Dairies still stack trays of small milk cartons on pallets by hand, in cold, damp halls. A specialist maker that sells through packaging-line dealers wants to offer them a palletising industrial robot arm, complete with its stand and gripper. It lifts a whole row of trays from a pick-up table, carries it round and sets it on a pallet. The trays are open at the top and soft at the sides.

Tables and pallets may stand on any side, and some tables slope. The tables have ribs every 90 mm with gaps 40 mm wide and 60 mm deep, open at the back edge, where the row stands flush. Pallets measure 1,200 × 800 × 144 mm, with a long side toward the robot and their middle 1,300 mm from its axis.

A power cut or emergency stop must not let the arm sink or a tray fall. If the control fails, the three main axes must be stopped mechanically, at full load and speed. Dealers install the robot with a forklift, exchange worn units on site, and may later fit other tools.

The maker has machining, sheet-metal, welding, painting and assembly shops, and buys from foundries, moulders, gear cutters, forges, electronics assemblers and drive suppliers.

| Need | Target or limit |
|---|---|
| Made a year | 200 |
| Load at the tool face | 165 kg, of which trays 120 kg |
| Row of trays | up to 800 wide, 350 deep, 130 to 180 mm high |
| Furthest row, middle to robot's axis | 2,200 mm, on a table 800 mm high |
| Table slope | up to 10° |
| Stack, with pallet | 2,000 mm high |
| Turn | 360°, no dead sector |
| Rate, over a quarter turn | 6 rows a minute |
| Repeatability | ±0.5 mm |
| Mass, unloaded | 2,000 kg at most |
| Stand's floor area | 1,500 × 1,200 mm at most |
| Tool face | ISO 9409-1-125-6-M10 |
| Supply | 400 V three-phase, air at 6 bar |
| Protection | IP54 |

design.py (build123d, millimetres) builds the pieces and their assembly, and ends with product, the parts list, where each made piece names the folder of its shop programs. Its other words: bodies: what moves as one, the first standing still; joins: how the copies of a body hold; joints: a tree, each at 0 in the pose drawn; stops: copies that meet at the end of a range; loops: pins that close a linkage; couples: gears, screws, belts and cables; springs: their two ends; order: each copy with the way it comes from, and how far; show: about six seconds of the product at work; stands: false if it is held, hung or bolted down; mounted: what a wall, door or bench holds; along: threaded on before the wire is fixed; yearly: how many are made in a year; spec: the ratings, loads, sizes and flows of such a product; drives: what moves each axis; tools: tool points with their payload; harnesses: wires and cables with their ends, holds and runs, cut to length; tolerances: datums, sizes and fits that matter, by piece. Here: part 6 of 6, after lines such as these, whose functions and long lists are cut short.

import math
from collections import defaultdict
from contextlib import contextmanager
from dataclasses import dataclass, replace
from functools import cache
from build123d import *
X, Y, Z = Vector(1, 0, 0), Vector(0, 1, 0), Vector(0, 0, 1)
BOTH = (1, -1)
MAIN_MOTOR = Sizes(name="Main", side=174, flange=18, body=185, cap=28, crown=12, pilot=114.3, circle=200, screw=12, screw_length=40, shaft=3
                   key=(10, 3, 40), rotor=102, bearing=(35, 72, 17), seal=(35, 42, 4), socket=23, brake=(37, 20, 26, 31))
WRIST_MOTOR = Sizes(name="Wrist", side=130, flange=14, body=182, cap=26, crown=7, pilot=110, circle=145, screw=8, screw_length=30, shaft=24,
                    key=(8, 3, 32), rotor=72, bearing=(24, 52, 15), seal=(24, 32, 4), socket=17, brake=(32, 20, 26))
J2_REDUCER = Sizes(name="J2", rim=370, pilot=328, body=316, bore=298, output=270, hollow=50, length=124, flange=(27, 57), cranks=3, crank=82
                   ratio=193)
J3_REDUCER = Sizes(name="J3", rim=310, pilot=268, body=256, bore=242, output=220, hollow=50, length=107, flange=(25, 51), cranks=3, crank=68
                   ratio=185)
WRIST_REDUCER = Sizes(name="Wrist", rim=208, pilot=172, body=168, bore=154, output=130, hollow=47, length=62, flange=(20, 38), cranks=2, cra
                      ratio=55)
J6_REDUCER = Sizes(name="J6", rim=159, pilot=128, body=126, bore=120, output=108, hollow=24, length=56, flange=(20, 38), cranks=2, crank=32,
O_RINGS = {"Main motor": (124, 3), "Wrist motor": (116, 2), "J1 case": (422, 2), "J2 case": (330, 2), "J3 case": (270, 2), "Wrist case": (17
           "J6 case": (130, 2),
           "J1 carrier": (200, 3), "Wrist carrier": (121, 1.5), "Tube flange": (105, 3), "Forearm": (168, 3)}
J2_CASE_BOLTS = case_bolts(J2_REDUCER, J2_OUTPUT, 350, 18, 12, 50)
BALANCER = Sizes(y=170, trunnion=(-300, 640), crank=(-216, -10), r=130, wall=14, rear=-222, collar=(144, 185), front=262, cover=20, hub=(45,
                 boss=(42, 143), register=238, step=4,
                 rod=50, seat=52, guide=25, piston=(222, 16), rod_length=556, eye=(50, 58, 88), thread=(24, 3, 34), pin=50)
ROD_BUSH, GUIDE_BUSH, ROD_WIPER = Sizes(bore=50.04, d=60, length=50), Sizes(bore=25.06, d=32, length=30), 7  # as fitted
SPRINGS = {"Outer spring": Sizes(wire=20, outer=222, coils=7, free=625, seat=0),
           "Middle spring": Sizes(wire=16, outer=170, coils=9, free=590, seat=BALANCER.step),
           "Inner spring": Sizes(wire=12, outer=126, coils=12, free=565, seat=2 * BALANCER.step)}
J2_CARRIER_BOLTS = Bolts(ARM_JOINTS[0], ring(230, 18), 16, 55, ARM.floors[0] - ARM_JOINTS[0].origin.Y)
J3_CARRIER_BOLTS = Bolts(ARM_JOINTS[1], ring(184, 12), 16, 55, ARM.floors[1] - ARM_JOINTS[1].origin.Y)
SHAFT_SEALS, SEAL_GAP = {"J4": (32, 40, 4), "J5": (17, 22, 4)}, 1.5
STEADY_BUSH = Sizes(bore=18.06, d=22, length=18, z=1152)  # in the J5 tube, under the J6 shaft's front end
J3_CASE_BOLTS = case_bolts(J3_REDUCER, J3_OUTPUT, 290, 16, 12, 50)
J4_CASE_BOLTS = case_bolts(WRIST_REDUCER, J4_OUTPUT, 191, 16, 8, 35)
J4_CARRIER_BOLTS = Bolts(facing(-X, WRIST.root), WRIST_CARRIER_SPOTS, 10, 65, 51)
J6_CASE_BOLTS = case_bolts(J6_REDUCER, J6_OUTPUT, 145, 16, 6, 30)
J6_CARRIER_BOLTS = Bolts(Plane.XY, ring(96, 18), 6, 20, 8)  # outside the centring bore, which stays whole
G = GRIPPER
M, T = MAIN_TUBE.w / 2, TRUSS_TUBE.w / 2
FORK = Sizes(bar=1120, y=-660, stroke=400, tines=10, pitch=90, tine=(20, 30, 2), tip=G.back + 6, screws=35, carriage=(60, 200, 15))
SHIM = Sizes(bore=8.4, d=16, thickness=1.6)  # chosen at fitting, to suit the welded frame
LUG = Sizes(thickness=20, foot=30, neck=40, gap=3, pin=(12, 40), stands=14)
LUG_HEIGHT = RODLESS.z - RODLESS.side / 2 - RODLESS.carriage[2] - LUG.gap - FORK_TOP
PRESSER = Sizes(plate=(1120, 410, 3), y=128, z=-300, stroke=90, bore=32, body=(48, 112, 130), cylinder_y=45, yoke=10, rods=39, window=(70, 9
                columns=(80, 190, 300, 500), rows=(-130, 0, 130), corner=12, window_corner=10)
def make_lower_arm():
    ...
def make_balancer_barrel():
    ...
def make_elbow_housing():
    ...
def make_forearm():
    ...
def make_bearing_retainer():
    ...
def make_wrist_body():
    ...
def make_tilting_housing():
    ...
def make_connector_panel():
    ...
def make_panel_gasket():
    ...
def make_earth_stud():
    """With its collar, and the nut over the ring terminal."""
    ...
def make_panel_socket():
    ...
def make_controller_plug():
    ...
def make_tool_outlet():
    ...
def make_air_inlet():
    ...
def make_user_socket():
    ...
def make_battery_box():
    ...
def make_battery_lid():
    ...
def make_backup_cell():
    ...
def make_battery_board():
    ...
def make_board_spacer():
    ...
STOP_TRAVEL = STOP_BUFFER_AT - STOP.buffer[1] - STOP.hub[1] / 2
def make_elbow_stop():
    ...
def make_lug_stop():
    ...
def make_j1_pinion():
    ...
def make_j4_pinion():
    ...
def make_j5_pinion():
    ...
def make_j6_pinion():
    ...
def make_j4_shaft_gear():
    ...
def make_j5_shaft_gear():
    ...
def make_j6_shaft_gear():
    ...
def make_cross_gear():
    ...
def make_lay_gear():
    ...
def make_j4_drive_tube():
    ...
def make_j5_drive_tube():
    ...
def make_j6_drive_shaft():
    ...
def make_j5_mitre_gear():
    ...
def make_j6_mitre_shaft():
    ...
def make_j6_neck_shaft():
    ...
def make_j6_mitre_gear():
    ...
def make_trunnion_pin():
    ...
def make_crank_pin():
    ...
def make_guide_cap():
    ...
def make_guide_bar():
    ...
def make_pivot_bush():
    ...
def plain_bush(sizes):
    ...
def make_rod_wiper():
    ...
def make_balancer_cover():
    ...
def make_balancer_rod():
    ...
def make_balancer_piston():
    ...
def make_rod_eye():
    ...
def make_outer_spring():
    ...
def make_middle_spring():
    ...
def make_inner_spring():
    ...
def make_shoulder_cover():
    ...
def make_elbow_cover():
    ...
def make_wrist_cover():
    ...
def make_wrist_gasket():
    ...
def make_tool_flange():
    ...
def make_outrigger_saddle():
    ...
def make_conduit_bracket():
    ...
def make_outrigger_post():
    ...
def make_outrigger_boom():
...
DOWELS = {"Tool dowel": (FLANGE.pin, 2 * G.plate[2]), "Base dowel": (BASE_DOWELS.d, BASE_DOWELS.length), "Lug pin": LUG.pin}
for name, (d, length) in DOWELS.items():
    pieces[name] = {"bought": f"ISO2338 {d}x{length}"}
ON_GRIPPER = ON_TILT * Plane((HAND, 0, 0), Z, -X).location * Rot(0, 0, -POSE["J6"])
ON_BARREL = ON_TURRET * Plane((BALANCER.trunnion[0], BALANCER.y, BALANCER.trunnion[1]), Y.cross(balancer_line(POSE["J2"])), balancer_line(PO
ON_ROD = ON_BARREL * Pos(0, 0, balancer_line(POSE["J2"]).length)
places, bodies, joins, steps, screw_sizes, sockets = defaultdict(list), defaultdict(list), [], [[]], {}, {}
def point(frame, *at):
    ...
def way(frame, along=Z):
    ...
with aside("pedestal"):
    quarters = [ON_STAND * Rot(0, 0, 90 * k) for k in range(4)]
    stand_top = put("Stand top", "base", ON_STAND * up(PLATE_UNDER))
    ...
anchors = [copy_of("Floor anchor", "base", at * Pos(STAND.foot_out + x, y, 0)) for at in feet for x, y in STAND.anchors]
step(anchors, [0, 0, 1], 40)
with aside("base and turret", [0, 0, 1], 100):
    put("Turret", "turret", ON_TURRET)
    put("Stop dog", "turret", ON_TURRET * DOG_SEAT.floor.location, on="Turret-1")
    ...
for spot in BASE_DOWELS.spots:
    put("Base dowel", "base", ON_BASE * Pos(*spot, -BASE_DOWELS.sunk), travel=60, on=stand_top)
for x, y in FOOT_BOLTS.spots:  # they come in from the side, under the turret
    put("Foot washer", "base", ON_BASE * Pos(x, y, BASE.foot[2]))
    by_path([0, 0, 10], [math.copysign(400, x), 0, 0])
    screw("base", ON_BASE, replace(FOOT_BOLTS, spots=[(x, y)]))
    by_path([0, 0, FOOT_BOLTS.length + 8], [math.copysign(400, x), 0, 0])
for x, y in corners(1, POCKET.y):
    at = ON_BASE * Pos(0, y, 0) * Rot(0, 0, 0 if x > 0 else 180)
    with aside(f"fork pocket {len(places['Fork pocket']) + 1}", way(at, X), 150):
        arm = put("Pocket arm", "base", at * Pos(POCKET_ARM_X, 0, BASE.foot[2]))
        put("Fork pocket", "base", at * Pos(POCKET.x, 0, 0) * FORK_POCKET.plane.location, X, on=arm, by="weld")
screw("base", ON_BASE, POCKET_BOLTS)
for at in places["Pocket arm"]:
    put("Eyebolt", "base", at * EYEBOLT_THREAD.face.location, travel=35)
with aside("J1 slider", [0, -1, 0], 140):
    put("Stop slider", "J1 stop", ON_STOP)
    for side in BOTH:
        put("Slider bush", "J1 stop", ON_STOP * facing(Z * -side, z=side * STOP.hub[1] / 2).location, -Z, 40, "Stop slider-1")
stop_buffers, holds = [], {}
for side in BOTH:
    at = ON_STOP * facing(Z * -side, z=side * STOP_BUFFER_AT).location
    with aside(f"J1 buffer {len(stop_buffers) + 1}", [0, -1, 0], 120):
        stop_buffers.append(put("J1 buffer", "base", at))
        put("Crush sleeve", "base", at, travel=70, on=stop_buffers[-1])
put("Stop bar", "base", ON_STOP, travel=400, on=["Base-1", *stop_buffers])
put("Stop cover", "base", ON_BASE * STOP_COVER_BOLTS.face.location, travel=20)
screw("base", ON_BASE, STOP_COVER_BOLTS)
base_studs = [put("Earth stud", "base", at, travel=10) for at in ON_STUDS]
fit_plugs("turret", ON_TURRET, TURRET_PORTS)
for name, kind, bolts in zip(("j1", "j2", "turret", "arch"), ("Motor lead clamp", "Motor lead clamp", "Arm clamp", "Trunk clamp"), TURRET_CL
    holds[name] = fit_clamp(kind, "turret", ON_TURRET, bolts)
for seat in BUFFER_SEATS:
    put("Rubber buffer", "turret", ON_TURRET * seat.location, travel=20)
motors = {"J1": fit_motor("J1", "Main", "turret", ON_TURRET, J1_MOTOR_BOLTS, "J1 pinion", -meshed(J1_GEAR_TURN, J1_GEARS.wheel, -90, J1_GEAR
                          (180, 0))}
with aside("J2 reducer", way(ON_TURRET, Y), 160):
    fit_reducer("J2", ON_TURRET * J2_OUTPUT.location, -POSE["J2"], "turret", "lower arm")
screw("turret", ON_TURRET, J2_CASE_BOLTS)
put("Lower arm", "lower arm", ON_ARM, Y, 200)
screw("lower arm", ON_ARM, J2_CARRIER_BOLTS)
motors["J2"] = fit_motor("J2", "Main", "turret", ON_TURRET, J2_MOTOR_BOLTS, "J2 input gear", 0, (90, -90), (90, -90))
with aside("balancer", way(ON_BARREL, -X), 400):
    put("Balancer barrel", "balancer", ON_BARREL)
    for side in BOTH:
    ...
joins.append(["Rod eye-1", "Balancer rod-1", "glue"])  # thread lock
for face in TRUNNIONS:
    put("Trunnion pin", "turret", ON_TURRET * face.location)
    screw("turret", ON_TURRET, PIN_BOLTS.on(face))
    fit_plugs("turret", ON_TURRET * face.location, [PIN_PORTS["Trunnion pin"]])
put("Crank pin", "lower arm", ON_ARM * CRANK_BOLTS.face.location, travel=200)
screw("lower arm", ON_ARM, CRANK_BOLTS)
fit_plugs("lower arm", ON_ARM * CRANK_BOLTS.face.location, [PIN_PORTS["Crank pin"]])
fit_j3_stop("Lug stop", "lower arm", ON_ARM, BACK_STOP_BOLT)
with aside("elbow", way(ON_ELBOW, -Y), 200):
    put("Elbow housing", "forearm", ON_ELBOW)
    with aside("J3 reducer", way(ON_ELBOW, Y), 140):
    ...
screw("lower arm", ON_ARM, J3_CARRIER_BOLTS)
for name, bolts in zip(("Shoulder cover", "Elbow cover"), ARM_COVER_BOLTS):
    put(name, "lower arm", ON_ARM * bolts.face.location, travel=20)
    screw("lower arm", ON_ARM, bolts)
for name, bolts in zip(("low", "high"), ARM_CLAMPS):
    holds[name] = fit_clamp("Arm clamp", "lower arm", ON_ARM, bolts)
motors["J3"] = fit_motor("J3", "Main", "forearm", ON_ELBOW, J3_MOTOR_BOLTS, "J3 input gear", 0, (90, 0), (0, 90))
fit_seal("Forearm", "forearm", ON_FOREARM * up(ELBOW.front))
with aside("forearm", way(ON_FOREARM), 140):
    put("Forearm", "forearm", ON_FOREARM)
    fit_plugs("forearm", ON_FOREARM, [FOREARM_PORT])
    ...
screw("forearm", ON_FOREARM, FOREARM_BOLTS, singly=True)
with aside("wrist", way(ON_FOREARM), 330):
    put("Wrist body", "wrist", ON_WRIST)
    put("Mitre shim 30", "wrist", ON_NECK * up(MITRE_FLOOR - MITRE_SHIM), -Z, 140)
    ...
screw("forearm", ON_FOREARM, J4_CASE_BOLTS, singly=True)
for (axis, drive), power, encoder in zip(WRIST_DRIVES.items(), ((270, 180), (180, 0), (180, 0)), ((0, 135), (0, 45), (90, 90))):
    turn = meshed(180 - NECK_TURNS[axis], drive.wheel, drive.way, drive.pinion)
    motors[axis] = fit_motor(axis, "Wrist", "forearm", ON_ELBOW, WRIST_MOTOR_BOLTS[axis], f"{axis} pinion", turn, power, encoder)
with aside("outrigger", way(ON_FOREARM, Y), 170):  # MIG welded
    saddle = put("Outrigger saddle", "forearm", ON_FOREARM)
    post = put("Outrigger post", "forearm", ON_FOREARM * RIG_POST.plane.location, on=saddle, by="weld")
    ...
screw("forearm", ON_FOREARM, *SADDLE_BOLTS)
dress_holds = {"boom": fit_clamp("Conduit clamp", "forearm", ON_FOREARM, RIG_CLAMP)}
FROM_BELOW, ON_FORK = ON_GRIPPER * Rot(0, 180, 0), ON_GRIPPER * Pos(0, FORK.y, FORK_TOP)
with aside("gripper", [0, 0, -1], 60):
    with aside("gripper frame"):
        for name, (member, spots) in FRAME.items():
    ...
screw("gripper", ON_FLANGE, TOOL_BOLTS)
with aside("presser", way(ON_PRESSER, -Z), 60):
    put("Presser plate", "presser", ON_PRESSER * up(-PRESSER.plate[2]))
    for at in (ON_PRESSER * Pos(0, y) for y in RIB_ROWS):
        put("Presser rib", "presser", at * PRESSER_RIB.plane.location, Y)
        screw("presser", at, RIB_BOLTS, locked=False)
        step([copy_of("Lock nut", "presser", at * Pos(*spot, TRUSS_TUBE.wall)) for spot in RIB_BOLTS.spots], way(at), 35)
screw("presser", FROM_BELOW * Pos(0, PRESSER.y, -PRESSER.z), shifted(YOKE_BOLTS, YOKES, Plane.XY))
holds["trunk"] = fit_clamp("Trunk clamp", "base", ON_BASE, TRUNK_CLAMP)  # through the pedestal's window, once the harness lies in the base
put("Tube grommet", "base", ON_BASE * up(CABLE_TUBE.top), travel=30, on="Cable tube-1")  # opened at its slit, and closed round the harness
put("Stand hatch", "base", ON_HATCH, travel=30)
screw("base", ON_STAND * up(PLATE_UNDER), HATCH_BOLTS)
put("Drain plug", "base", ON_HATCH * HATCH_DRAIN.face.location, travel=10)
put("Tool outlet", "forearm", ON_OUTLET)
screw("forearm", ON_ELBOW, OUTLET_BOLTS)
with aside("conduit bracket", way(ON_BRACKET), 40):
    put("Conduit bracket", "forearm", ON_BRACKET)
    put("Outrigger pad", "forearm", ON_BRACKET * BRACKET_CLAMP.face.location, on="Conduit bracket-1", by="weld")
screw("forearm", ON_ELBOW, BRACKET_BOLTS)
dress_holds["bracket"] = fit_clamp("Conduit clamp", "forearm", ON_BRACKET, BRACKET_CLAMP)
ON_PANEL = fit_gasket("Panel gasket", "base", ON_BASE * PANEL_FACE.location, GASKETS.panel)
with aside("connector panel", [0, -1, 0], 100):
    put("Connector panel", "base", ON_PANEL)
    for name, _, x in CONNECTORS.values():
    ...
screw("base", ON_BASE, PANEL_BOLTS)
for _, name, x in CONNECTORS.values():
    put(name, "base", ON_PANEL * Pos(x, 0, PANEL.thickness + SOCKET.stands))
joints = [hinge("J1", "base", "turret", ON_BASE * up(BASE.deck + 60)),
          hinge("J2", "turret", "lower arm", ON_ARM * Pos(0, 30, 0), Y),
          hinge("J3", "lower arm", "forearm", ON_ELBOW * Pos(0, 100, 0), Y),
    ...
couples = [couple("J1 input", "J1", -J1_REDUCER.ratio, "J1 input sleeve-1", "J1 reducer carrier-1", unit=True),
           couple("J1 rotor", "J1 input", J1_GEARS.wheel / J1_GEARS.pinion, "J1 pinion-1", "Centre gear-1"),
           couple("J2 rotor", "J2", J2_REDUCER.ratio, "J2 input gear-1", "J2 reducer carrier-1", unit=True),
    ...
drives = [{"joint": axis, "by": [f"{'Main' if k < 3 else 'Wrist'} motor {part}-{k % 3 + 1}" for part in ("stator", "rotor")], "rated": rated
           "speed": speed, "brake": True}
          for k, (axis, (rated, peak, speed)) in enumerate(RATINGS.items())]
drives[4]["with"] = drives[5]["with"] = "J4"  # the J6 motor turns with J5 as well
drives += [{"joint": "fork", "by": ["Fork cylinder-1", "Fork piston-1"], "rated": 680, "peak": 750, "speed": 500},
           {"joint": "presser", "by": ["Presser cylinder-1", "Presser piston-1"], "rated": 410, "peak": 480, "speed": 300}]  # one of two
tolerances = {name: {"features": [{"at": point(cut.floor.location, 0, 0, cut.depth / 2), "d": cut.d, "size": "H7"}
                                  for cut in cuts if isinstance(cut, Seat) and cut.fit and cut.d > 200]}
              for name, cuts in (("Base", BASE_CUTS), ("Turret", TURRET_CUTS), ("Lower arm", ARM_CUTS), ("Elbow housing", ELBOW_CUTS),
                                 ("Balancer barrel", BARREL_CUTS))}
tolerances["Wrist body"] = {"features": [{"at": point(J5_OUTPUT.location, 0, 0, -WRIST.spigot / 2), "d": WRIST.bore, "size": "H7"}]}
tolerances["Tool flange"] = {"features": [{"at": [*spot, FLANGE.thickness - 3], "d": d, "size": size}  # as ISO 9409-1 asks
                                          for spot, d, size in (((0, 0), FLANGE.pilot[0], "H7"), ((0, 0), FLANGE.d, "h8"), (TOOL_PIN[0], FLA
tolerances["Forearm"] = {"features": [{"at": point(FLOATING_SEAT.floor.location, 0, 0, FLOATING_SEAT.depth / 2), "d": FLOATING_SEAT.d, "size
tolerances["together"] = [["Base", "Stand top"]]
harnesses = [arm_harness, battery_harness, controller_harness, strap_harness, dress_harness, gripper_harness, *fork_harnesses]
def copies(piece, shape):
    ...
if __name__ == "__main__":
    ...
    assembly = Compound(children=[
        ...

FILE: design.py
        *copies("Arm clamp", make_arm_clamp()),  # Arm clamp
        *copies("Rubber buffer", make_rubber_buffer()),  # Rubber buffer
        *copies("Main motor housing", make_main_motor_housing()),  # Main motor housing
        *copies("Main motor rotor", make_main_motor_rotor()),  # Main motor rotor
        *copies("Main power socket", make_main_power_socket()),  # Main power socket
        *copies("Main encoder socket", make_encoder_socket()),  # Main encoder socket
        *copies("Main motor stator", make_main_motor_stator()),  # Main motor stator
        *copies("Main motor brake", make_main_motor_brake()),  # Main motor brake
        *copies("Main motor bearing", make_main_motor_bearing()),  # Main motor bearing
        *copies("Main motor shaft seal", shaft_seal(*MAIN_MOTOR.seal)),  # Main motor shaft seal
        *copies("Main motor encoder", make_encoder()),  # Main motor encoder
        *copies("Main motor cap", make_main_motor_cap()),  # Main motor cap
        *copies("Main motor seal", o_ring(*O_RINGS["Main motor"])),  # Main motor seal
        *copies("J1 pinion", make_j1_pinion()),  # J1 pinion
        *copies("J2 reducer case", reducer_case(J2_REDUCER, J2_CASE_BOLTS)),  # J2 reducer case
        *copies("J2 reducer carrier", reducer_carrier(J2_REDUCER, J2_CARRIER_BOLTS)),  # J2 reducer carrier
        *copies("J2 main bearing", main_bearing(J2_REDUCER)),  # J2 main bearing
        *copies("J2 cycloid disc", cycloid_disc(J2_REDUCER)),  # J2 cycloid disc
        *copies("J2 crankshaft", crankshaft(J2_REDUCER, REDUCERS["J2"][4])),  # J2 crankshaft
        *copies("J2 case seal", o_ring(*O_RINGS["J2 case"])),  # J2 case seal
        *copies("Arm sealing cap", make_arm_sealing_cap()),  # Arm sealing cap
        *copies("Lower arm", make_lower_arm()),  # Lower arm
        *copies("J2 input gear", make_j2_input_gear()),  # J2 input gear
        *copies("Balancer barrel", make_balancer_barrel()),  # Balancer barrel
        *copies("Pivot bush", make_pivot_bush()),  # Pivot bush
        *copies("Guide cap", make_guide_cap()),  # Guide cap
        *copies("Guide bar", make_guide_bar()),  # Guide bar
        *copies("Balancer rod", make_balancer_rod()),  # Balancer rod
        *copies("Balancer piston", make_balancer_piston()),  # Balancer piston
        *copies("Outer spring", make_outer_spring()),  # Outer spring
        *copies("Middle spring", make_middle_spring()),  # Middle spring
        *copies("Inner spring", make_inner_spring()),  # Inner spring
        *copies("Balancer cover", make_balancer_cover()),  # Balancer cover
        *copies("Rod bush", plain_bush(ROD_BUSH)),  # Rod bush
        *copies("Rod wiper", make_rod_wiper()),  # Rod wiper
        *copies("Guide bush", plain_bush(GUIDE_BUSH)),  # Guide bush
        *copies("Rod eye", make_rod_eye()),  # Rod eye
        *copies("Trunnion pin", make_trunnion_pin()),  # Trunnion pin
        *copies("Crank pin", make_crank_pin()),  # Crank pin
        *copies("Elbow housing", make_elbow_housing()),  # Elbow housing
        *copies("J3 reducer case", reducer_case(J3_REDUCER, J3_CASE_BOLTS)),  # J3 reducer case
        *copies("J3 reducer carrier", reducer_carrier(J3_REDUCER, J3_CARRIER_BOLTS)),  # J3 reducer carrier
        *copies("J3 main bearing", main_bearing(J3_REDUCER)),  # J3 main bearing
        *copies("J3 cycloid disc", cycloid_disc(J3_REDUCER)),  # J3 cycloid disc
        *copies("J3 crankshaft", crankshaft(J3_REDUCER, REDUCERS["J3"][4])),  # J3 crankshaft
        *copies("J3 case seal", o_ring(*O_RINGS["J3 case"])),  # J3 case seal
        *copies("Elbow stop", make_elbow_stop()),  # Elbow stop
        *copies("Lug stop", make_lug_stop()),  # Lug stop
        *copies("Elbow cable grip", make_elbow_cable_grip()),  # Elbow cable grip
        *copies("Shoulder cover", make_shoulder_cover()),  # Shoulder cover
        *copies("Elbow cover", make_elbow_cover()),  # Elbow cover
        *copies("J3 input gear", make_j3_input_gear()),  # J3 input gear
        *copies("Forearm seal", o_ring(*O_RINGS["Forearm"])),  # Forearm seal
        *copies("Forearm", make_forearm()),  # Forearm
        *copies("J4 drive tube", make_j4_drive_tube()),  # J4 drive tube
        *copies("Bearing retainer", make_bearing_retainer()),  # Bearing retainer
        *copies("Wave washer", make_wave_washer()),  # Wave washer
        *copies("Bearing 6010 inner ring", bearing_part("6010", "inner ring")),  # Bearing 6010 inner ring
        *copies("Bearing 6010 outer ring", bearing_part("6010", "outer ring")),  # Bearing 6010 outer ring
        *copies("Bearing 6010 ball cage", bearing_part("6010", "ball cage")),  # Bearing 6010 ball cage
        *copies("Circlip 50", circlip(50)),  # Circlip 50
        *copies("Shaft key", make_shaft_key()),  # Shaft key
        *copies("J4 shaft gear", make_j4_shaft_gear()),  # J4 shaft gear
        *copies("J5 drive tube", make_j5_drive_tube()),  # J5 drive tube
        *copies("J4 tube seal", shaft_seal(*SHAFT_SEALS["J4"])),  # J4 tube seal
        *copies("J4 tube snap ring", snap_ring("J4")),  # J4 tube snap ring
        *copies("Steady bush", plain_bush(STEADY_BUSH)),  # Steady bush
        *copies("Bearing 6806 inner ring", bearing_part("6806", "inner ring")),  # Bearing 6806 inner ring
        *copies("Bearing 6806 outer ring", bearing_part("6806", "outer ring")),  # Bearing 6806 outer ring
        *copies("Bearing 6806 ball cage", bearing_part("6806", "ball cage")),  # Bearing 6806 ball cage
        *copies("J5 shaft gear", make_j5_shaft_gear()),  # J5 shaft gear
        *copies("Circlip 30", circlip(30)),  # Circlip 30
        *copies("J6 drive shaft", make_j6_drive_shaft()),  # J6 drive shaft
        *copies("J5 tube seal", shaft_seal(*SHAFT_SEALS["J5"])),  # J5 tube seal
        *copies("J5 tube snap ring", snap_ring("J5")),  # J5 tube snap ring
        *copies("Bearing 6802 inner ring", bearing_part("6802", "inner ring")),  # Bearing 6802 inner ring
        *copies("Bearing 6802 outer ring", bearing_part("6802", "outer ring")),  # Bearing 6802 outer ring
        *copies("Bearing 6802 ball cage", bearing_part("6802", "ball cage")),  # Bearing 6802 ball cage
        *copies("J6 shaft gear", make_j6_shaft_gear()),  # J6 shaft gear
        *copies("Circlip 15", circlip(15)),  # Circlip 15
        *copies("Wrist motor housing", make_wrist_motor_housing()),  # Wrist motor housing
        *copies("Wrist motor rotor", make_wrist_motor_rotor()),  # Wrist motor rotor
        *copies("Wrist power socket", make_wrist_power_socket()),  # Wrist power socket
        *copies("Wrist encoder socket", make_encoder_socket()),  # Wrist encoder socket
        *copies("Wrist motor stator", make_wrist_motor_stator()),  # Wrist motor stator
        *copies("Wrist motor brake", make_wrist_motor_brake()),  # Wrist motor brake
        *copies("Wrist motor bearing", make_wrist_motor_bearing()),  # Wrist motor bearing
        *copies("Wrist motor shaft seal", shaft_seal(*WRIST_MOTOR.seal)),  # Wrist motor shaft seal
        *copies("Wrist motor encoder", make_encoder()),  # Wrist motor encoder
        *copies("Wrist motor cap", make_wrist_motor_cap()),  # Wrist motor cap
        *copies("Wrist motor seal", o_ring(*O_RINGS["Wrist motor"])),  # Wrist motor seal
        *copies("J4 pinion", make_j4_pinion()),  # J4 pinion
        *copies("J5 pinion", make_j5_pinion()),  # J5 pinion
        *copies("J6 pinion", make_j6_pinion()),  # J6 pinion
        *copies("Wrist body", make_wrist_body()),  # Wrist body
        *copies("J5 mitre gear", make_j5_mitre_gear()),  # J5 mitre gear
        *copies("Bearing 3906 inner ring", bearing_part("3906", "inner ring")),  # Bearing 3906 inner ring
        *copies("Bearing 3906 outer ring", bearing_part("3906", "outer ring")),  # Bearing 3906 outer ring
        *copies("Bearing 3906 ball cage", bearing_part("3906", "ball cage")),  # Bearing 3906 ball cage
        *copies("J6 mitre shaft", make_j6_mitre_shaft()),  # J6 mitre shaft
        *copies("J6 neck shaft", make_j6_neck_shaft()),  # J6 neck shaft
        *copies("Mitre shim 30", mitre_shim(30)),  # Mitre shim 30
        *copies("Mitre shim 12", mitre_shim(12)),  # Mitre shim 12
        *copies("Bearing 3001 inner ring", bearing_part("3001", "inner ring")),  # Bearing 3001 inner ring
        *copies("Bearing 3001 outer ring", bearing_part("3001", "outer ring")),  # Bearing 3001 outer ring
        *copies("Bearing 3001 ball cage", bearing_part("3001", "ball cage")),  # Bearing 3001 ball cage
        *copies("Bearing 3901 inner ring", bearing_part("3901", "inner ring")),  # Bearing 3901 inner ring
        *copies("Bearing 3901 outer ring", bearing_part("3901", "outer ring")),  # Bearing 3901 outer ring
        *copies("Bearing 3901 ball cage", bearing_part("3901", "ball cage")),  # Bearing 3901 ball cage
        *copies("Wrist sealing cap", make_wrist_sealing_cap()),  # Wrist sealing cap
        *copies("Wrist reducer case", reducer_case(WRIST_REDUCER, J4_CASE_BOLTS)),  # Wrist reducer case
        *copies("Wrist reducer carrier", reducer_carrier(WRIST_REDUCER, J4_CARRIER_BOLTS)),  # Wrist reducer carrier
        *copies("Wrist main bearing", main_bearing(WRIST_REDUCER)),  # Wrist main bearing
        *copies("Wrist cycloid disc", cycloid_disc(WRIST_REDUCER)),  # Wrist cycloid disc
        *copies("Wrist crankshaft", crankshaft(WRIST_REDUCER, REDUCERS["Wrist"][4])),  # Wrist crankshaft
        *copies("J4 input sleeve", make_j4_input_sleeve()),  # J4 input sleeve
        *copies("Wrist case seal", o_ring(*O_RINGS["Wrist case"])),  # Wrist case seal
        *copies("Wrist carrier seal", o_ring(*O_RINGS["Wrist carrier"])),  # Wrist carrier seal
        *copies("Tilting housing", make_tilting_housing()),  # Tilting housing
        *copies("Lay sealing cap", make_lay_sealing_cap()),  # Lay sealing cap
        *copies("J5 input sleeve", make_j5_input_sleeve()),  # J5 input sleeve
        *copies("Cross gear", make_cross_gear()),  # Cross gear
        *copies("Circlip 10", circlip(10)),  # Circlip 10
        *copies("Lay gear", make_lay_gear()),  # Lay gear
        *copies("Wrist gasket", make_wrist_gasket()),  # Wrist gasket
        *copies("Wrist cover", make_wrist_cover()),  # Wrist cover
        *copies("J6 reducer case", reducer_case(J6_REDUCER, J6_CASE_BOLTS)),  # J6 reducer case
        *copies("J6 reducer carrier", reducer_carrier(J6_REDUCER, J6_CARRIER_BOLTS)),  # J6 reducer carrier
        *copies("J6 main bearing", main_bearing(J6_REDUCER)),  # J6 main bearing
        *copies("J6 cycloid disc", cycloid_disc(J6_REDUCER)),  # J6 cycloid disc
        *copies("J6 crankshaft", crankshaft(J6_REDUCER, REDUCERS["J6"][4])),  # J6 crankshaft
        *copies("J6 input sleeve", make_j6_input_sleeve()),  # J6 input sleeve
        *copies("J6 input bearing", make_j6_input_bearing()),  # J6 input bearing
        *copies("J6 case seal", o_ring(*O_RINGS["J6 case"])),  # J6 case seal
        *copies("Hand sealing cap", make_hand_sealing_cap()),  # Hand sealing cap
        *copies("J6 mitre gear", make_j6_mitre_gear()),  # J6 mitre gear
        *copies("Tool flange", make_tool_flange()),  # Tool flange
        *copies("Outrigger saddle", make_outrigger_saddle()),  # Outrigger saddle
        *copies("Outrigger post", make_outrigger_post()),  # Outrigger post
        *copies("Outrigger boom", make_outrigger_boom()),  # Outrigger boom
        *copies("Outrigger brace", make_outrigger_brace()),  # Outrigger brace
        *copies("Outrigger stay", make_outrigger_stay()),  # Outrigger stay
        *copies("Outrigger pad", make_outrigger_pad()),  # Outrigger pad
        *copies("Conduit bracket", make_conduit_bracket()),  # Conduit bracket
        *copies("Conduit clamp", make_conduit_clamp()),  # Conduit clamp
        *copies("Gripper beam", make_gripper_beam()),  # Gripper beam
        *copies("Gripper link", make_gripper_link()),  # Gripper link
        *copies("Gripper front beam", make_gripper_front_beam()),  # Gripper front beam
        *copies("Gripper post", make_gripper_post()),  # Gripper post
        *copies("Gripper stay", make_gripper_stay()),  # Gripper stay
        *copies("Gripper centre post", make_gripper_centre_post()),  # Gripper centre post
        *copies("Gripper bar", make_gripper_bar()),  # Gripper bar
        *copies("Gripper stud", make_gripper_stud()),  # Gripper stud
        *copies("Gripper low stud", make_gripper_low_stud()),  # Gripper low stud
        *copies("Gripper fence", make_gripper_fence()),  # Gripper fence
        *copies("Gripper runner", make_gripper_runner()),  # Gripper runner
        *copies("Gripper sill", make_gripper_sill()),  # Gripper sill
        *copies("Gripper tail post", make_gripper_tail_post()),  # Gripper tail post
        *copies("Gripper cylinder post", make_gripper_cylinder_post()),  # Gripper cylinder post
        *copies("Gripper chord", make_gripper_chord()),  # Gripper chord
        *copies("Gripper strut", make_gripper_strut()),  # Gripper strut
        *copies("Gripper brace", make_gripper_brace()),  # Gripper brace
        *copies("Gripper tail brace", make_gripper_tail_brace()),  # Gripper tail brace
        *copies("Gripper knee", make_gripper_knee()),  # Gripper knee
        *copies("Gripper right diagonal", make_gripper_right_diagonal()),  # Gripper right diagonal
        *copies("Gripper left diagonal", make_gripper_left_diagonal()),  # Gripper left diagonal
        *copies("Valve plate", make_valve_plate()),  # Valve plate
        *copies("Conduit post", make_conduit_post()),  # Conduit post
        *copies("Gripper plate", make_gripper_plate()),  # Gripper plate
        *copies("Tool dowel", dowel(*DOWELS["Tool dowel"])),  # Tool dowel
        *copies("Centring boss", make_centring_boss()),  # Centring boss
        *copies("Hose inlet", make_hose_inlet()),  # Hose inlet
        *copies("Valve island", make_valve_island()),  # Valve island
        *copies("Fork cylinder", make_fork_cylinder()),  # Fork cylinder
        *copies("Fork piston", make_fork_piston()),  # Fork piston
        *copies("Shim washer", washer(SHIM)),  # Shim washer
        *copies("Guide rail", make_guide_rail()),  # Guide rail
        *copies("Guide block", make_guide_block()),  # Guide block
        *copies("Carriage plate", make_carriage_plate()),  # Carriage plate
        *copies("Backing plate", make_backing_plate()),  # Backing plate
        *copies("Presser cylinder", make_presser_cylinder()),  # Presser cylinder
        *copies("Presser piston", make_presser_piston()),  # Presser piston
        *copies("Fork lug", make_fork_lug()),  # Fork lug
        *copies("Lug pin", dowel(*DOWELS["Lug pin"])),  # Lug pin
        *copies("Fork bar", make_fork_bar()),  # Fork bar
        *copies("Tine", make_tine()),  # Tine
        *copies("Lock nut", make_lock_nut()),  # Lock nut
        *copies("Presser plate", make_presser_plate()),  # Presser plate
        *copies("Presser rib", make_presser_rib()),  # Presser rib
        *copies("Tool outlet", make_tool_outlet()),  # Tool outlet
        *copies("Panel gasket", make_panel_gasket()),  # Panel gasket
        *copies("Connector panel", make_connector_panel()),  # Connector panel
        *copies("Power socket", make_panel_socket()),  # Power socket
        *copies("Panel socket", make_panel_socket()),  # Panel socket
        *copies("Battery box", make_battery_box()),  # Battery box
        *copies("Backup cell", make_backup_cell()),  # Backup cell
        *copies("Battery lid", make_battery_lid()),  # Battery lid
        *copies("Earth stud", make_earth_stud()),  # Earth stud
        *copies("Air inlet", make_air_inlet()),  # Air inlet
        *copies("User socket", make_user_socket()),  # User socket
        *copies("Board spacer", make_board_spacer()),  # Board spacer
        *copies("Battery board", make_battery_board()),  # Battery board
        *copies("Power plug", make_controller_plug()),  # Power plug
        *copies("Controller plug", make_controller_plug()),  # Controller plug
        *copies("Screw M12x50 with thread lock", cap_screw(12, 50)),  # Screw M12x50 with thread lock
        *copies("Screw M16x55 with thread lock", cap_screw(16, 55)),  # Screw M16x55 with thread lock
        *copies("Screw M6x20 with thread lock", cap_screw(6, 20)),  # Screw M6x20 with thread lock
        *copies("Screw M20x60 with thread lock", cap_screw(20, 60)),  # Screw M20x60 with thread lock
        *copies("Screw M16x70 with thread lock", cap_screw(16, 70)),  # Screw M16x70 with thread lock
        *copies("Screw M6x16 with thread lock", cap_screw(6, 16)),  # Screw M6x16 with thread lock
        *copies("Screw M6x40 with thread lock", cap_screw(6, 40)),  # Screw M6x40 with thread lock
        *copies("Screw M6x50 with thread lock", cap_screw(6, 50)),  # Screw M6x50 with thread lock
        *copies("Screw M6x55 with thread lock", cap_screw(6, 55)),  # Screw M6x55 with thread lock
        *copies("Screw M8x25 with thread lock", cap_screw(8, 25)),  # Screw M8x25 with thread lock
        *copies("Screw M12x40 with thread lock", cap_screw(12, 40)),  # Screw M12x40 with thread lock
        *copies("Screw M10x40 with thread lock", cap_screw(10, 40)),  # Screw M10x40 with thread lock
        *copies("Screw M6x30 with thread lock", cap_screw(6, 30)),  # Screw M6x30 with thread lock
        *copies("Screw M6x12 with thread lock", cap_screw(6, 12)),  # Screw M6x12 with thread lock
        *copies("Screw M10x65 with thread lock", cap_screw(10, 65)),  # Screw M10x65 with thread lock
        *copies("Screw M8x35 with thread lock", cap_screw(8, 35)),  # Screw M8x35 with thread lock
        *copies("Screw M5x16 with thread lock", cap_screw(5, 16)),  # Screw M5x16 with thread lock
        *copies("Screw M8x30 with thread lock", cap_screw(8, 30)),  # Screw M8x30 with thread lock
        *copies("Screw M6x45 with thread lock", cap_screw(6, 45)),  # Screw M6x45 with thread lock
        *copies("Screw M8x16 with thread lock", cap_screw(8, 16)),  # Screw M8x16 with thread lock
        *copies("Screw M5x20 with thread lock", cap_screw(5, 20)),  # Screw M5x20 with thread lock
        *copies("Screw M8x20 with thread lock", cap_screw(8, 20)),  # Screw M8x20 with thread lock
        *copies("Screw M6x16", cap_screw(6, 16)),  # Screw M6x16
        *copies("Screw M10x25 with thread lock", cap_screw(10, 25)),  # Screw M10x25 with thread lock
        *copies("Screw M4x10 with thread lock", cap_screw(4, 10)),  # Screw M4x10 with thread lock
        *copies("Screw M4x8", cap_screw(4, 8)),  # Screw M4x8
        *copies("Screw M4x16", cap_screw(4, 16)),  # Screw M4x16
        *copies("Screw M3x6 with thread lock", cap_screw(3, 6)),  # Screw M3x6 with thread lock
    ])

product = {
    "name": "Six-axis palletising industrial robot arm, 165 kg, with pedestal and fork gripper",
    "yearly": 200,
    "pieces": pieces,
    "bodies": dict(bodies),
    "joins": joins,
    "joints": joints,
    "couples": couples,
    "drives": drives,
    "loops": [{"between": ["balancer rod", "lower arm"], "at": point(ON_ROD, 0, 0, 0), "axis": way(ON_ROD, Y)},
              {"between": ["fork piston", "fork"], "type": "slot", "at": point(ON_FORK, 0, 0, LUG_HEIGHT + LUG.stands / 2), "axis": way(ON_FORK),
               "along": way(ON_FORK, X)}],
    "stops": [{"joint": "J1 stop", "at": side * STOP_TRAVEL, "between": ["Stop slider-1", buffer]} for side, buffer in zip(BOTH, stop_buffers)]
             + [{"joint": joint, "at": at, "between": [f"{joint.title()} piston-1", f"{joint.title()} cylinder-1"]}
                for joint, stroke in (("fork", FORK.stroke), ("presser", PRESSER.stroke)) for at in (0, stroke)],
    "springs": [{"copy": f"{name}-1", "from": ["balancer rod", point(ON_ROD, 0, 0, s.seat - BALANCER.rod_length)],
                 "to": ["balancer", point(ON_BARREL, 0, 0, BALANCER.front - BALANCER.step - s.seat)]} for name, s in SPRINGS.items()],
    # The middle of the cartons, with the tines out; with the gripper they stay within the arm's 165 kg
    "tools": [{"on": "Gripper plate-1", "at": point(ON_GRIPPER, 0, G.back + M + FORK.stroke / 2, PRESSER.z - PRESSER.plate[2]), "payload_kg": 120}],
    "harnesses": harnesses,
    "tolerances": tolerances,
    "order": steps[0],
    "stands": False,
    "mounted": [f"Stand foot-{k + 1}" for k in range(4)] + anchors,
    "spec": {"grams": 1_760_000, "volts": 400, "watts": 3000, "ip": 54},
    "show": [{"move": {"presser": PRESSER.stroke, "J2": -22, "J3": -8, "J5": 30}, "seconds": 0.9},
             {"move": {"J1": 95, "J6": 85, "fork": FORK.stroke}, "seconds": 1.4},
             {"move": {"J2": -12, "J3": 12, "J5": 0}, "seconds": 0.6},
             {"move": {"presser": 0}, "seconds": 0.4},
             {"move": {"J2": -24, "J3": -12, "J4": 18, "J5": 36}, "seconds": 0.6},
             {"move": {"J1": 0, "J4": 0, "J6": 0}, "seconds": 1.4},
             {"move": {"J2": 0, "J3": 0, "J5": 0}, "seconds": 0.7},
             {"move": {"presser": PRESSER.stroke}, "seconds": 0.4},
             {"move": {"fork": 0}, "seconds": 0.9}],
}
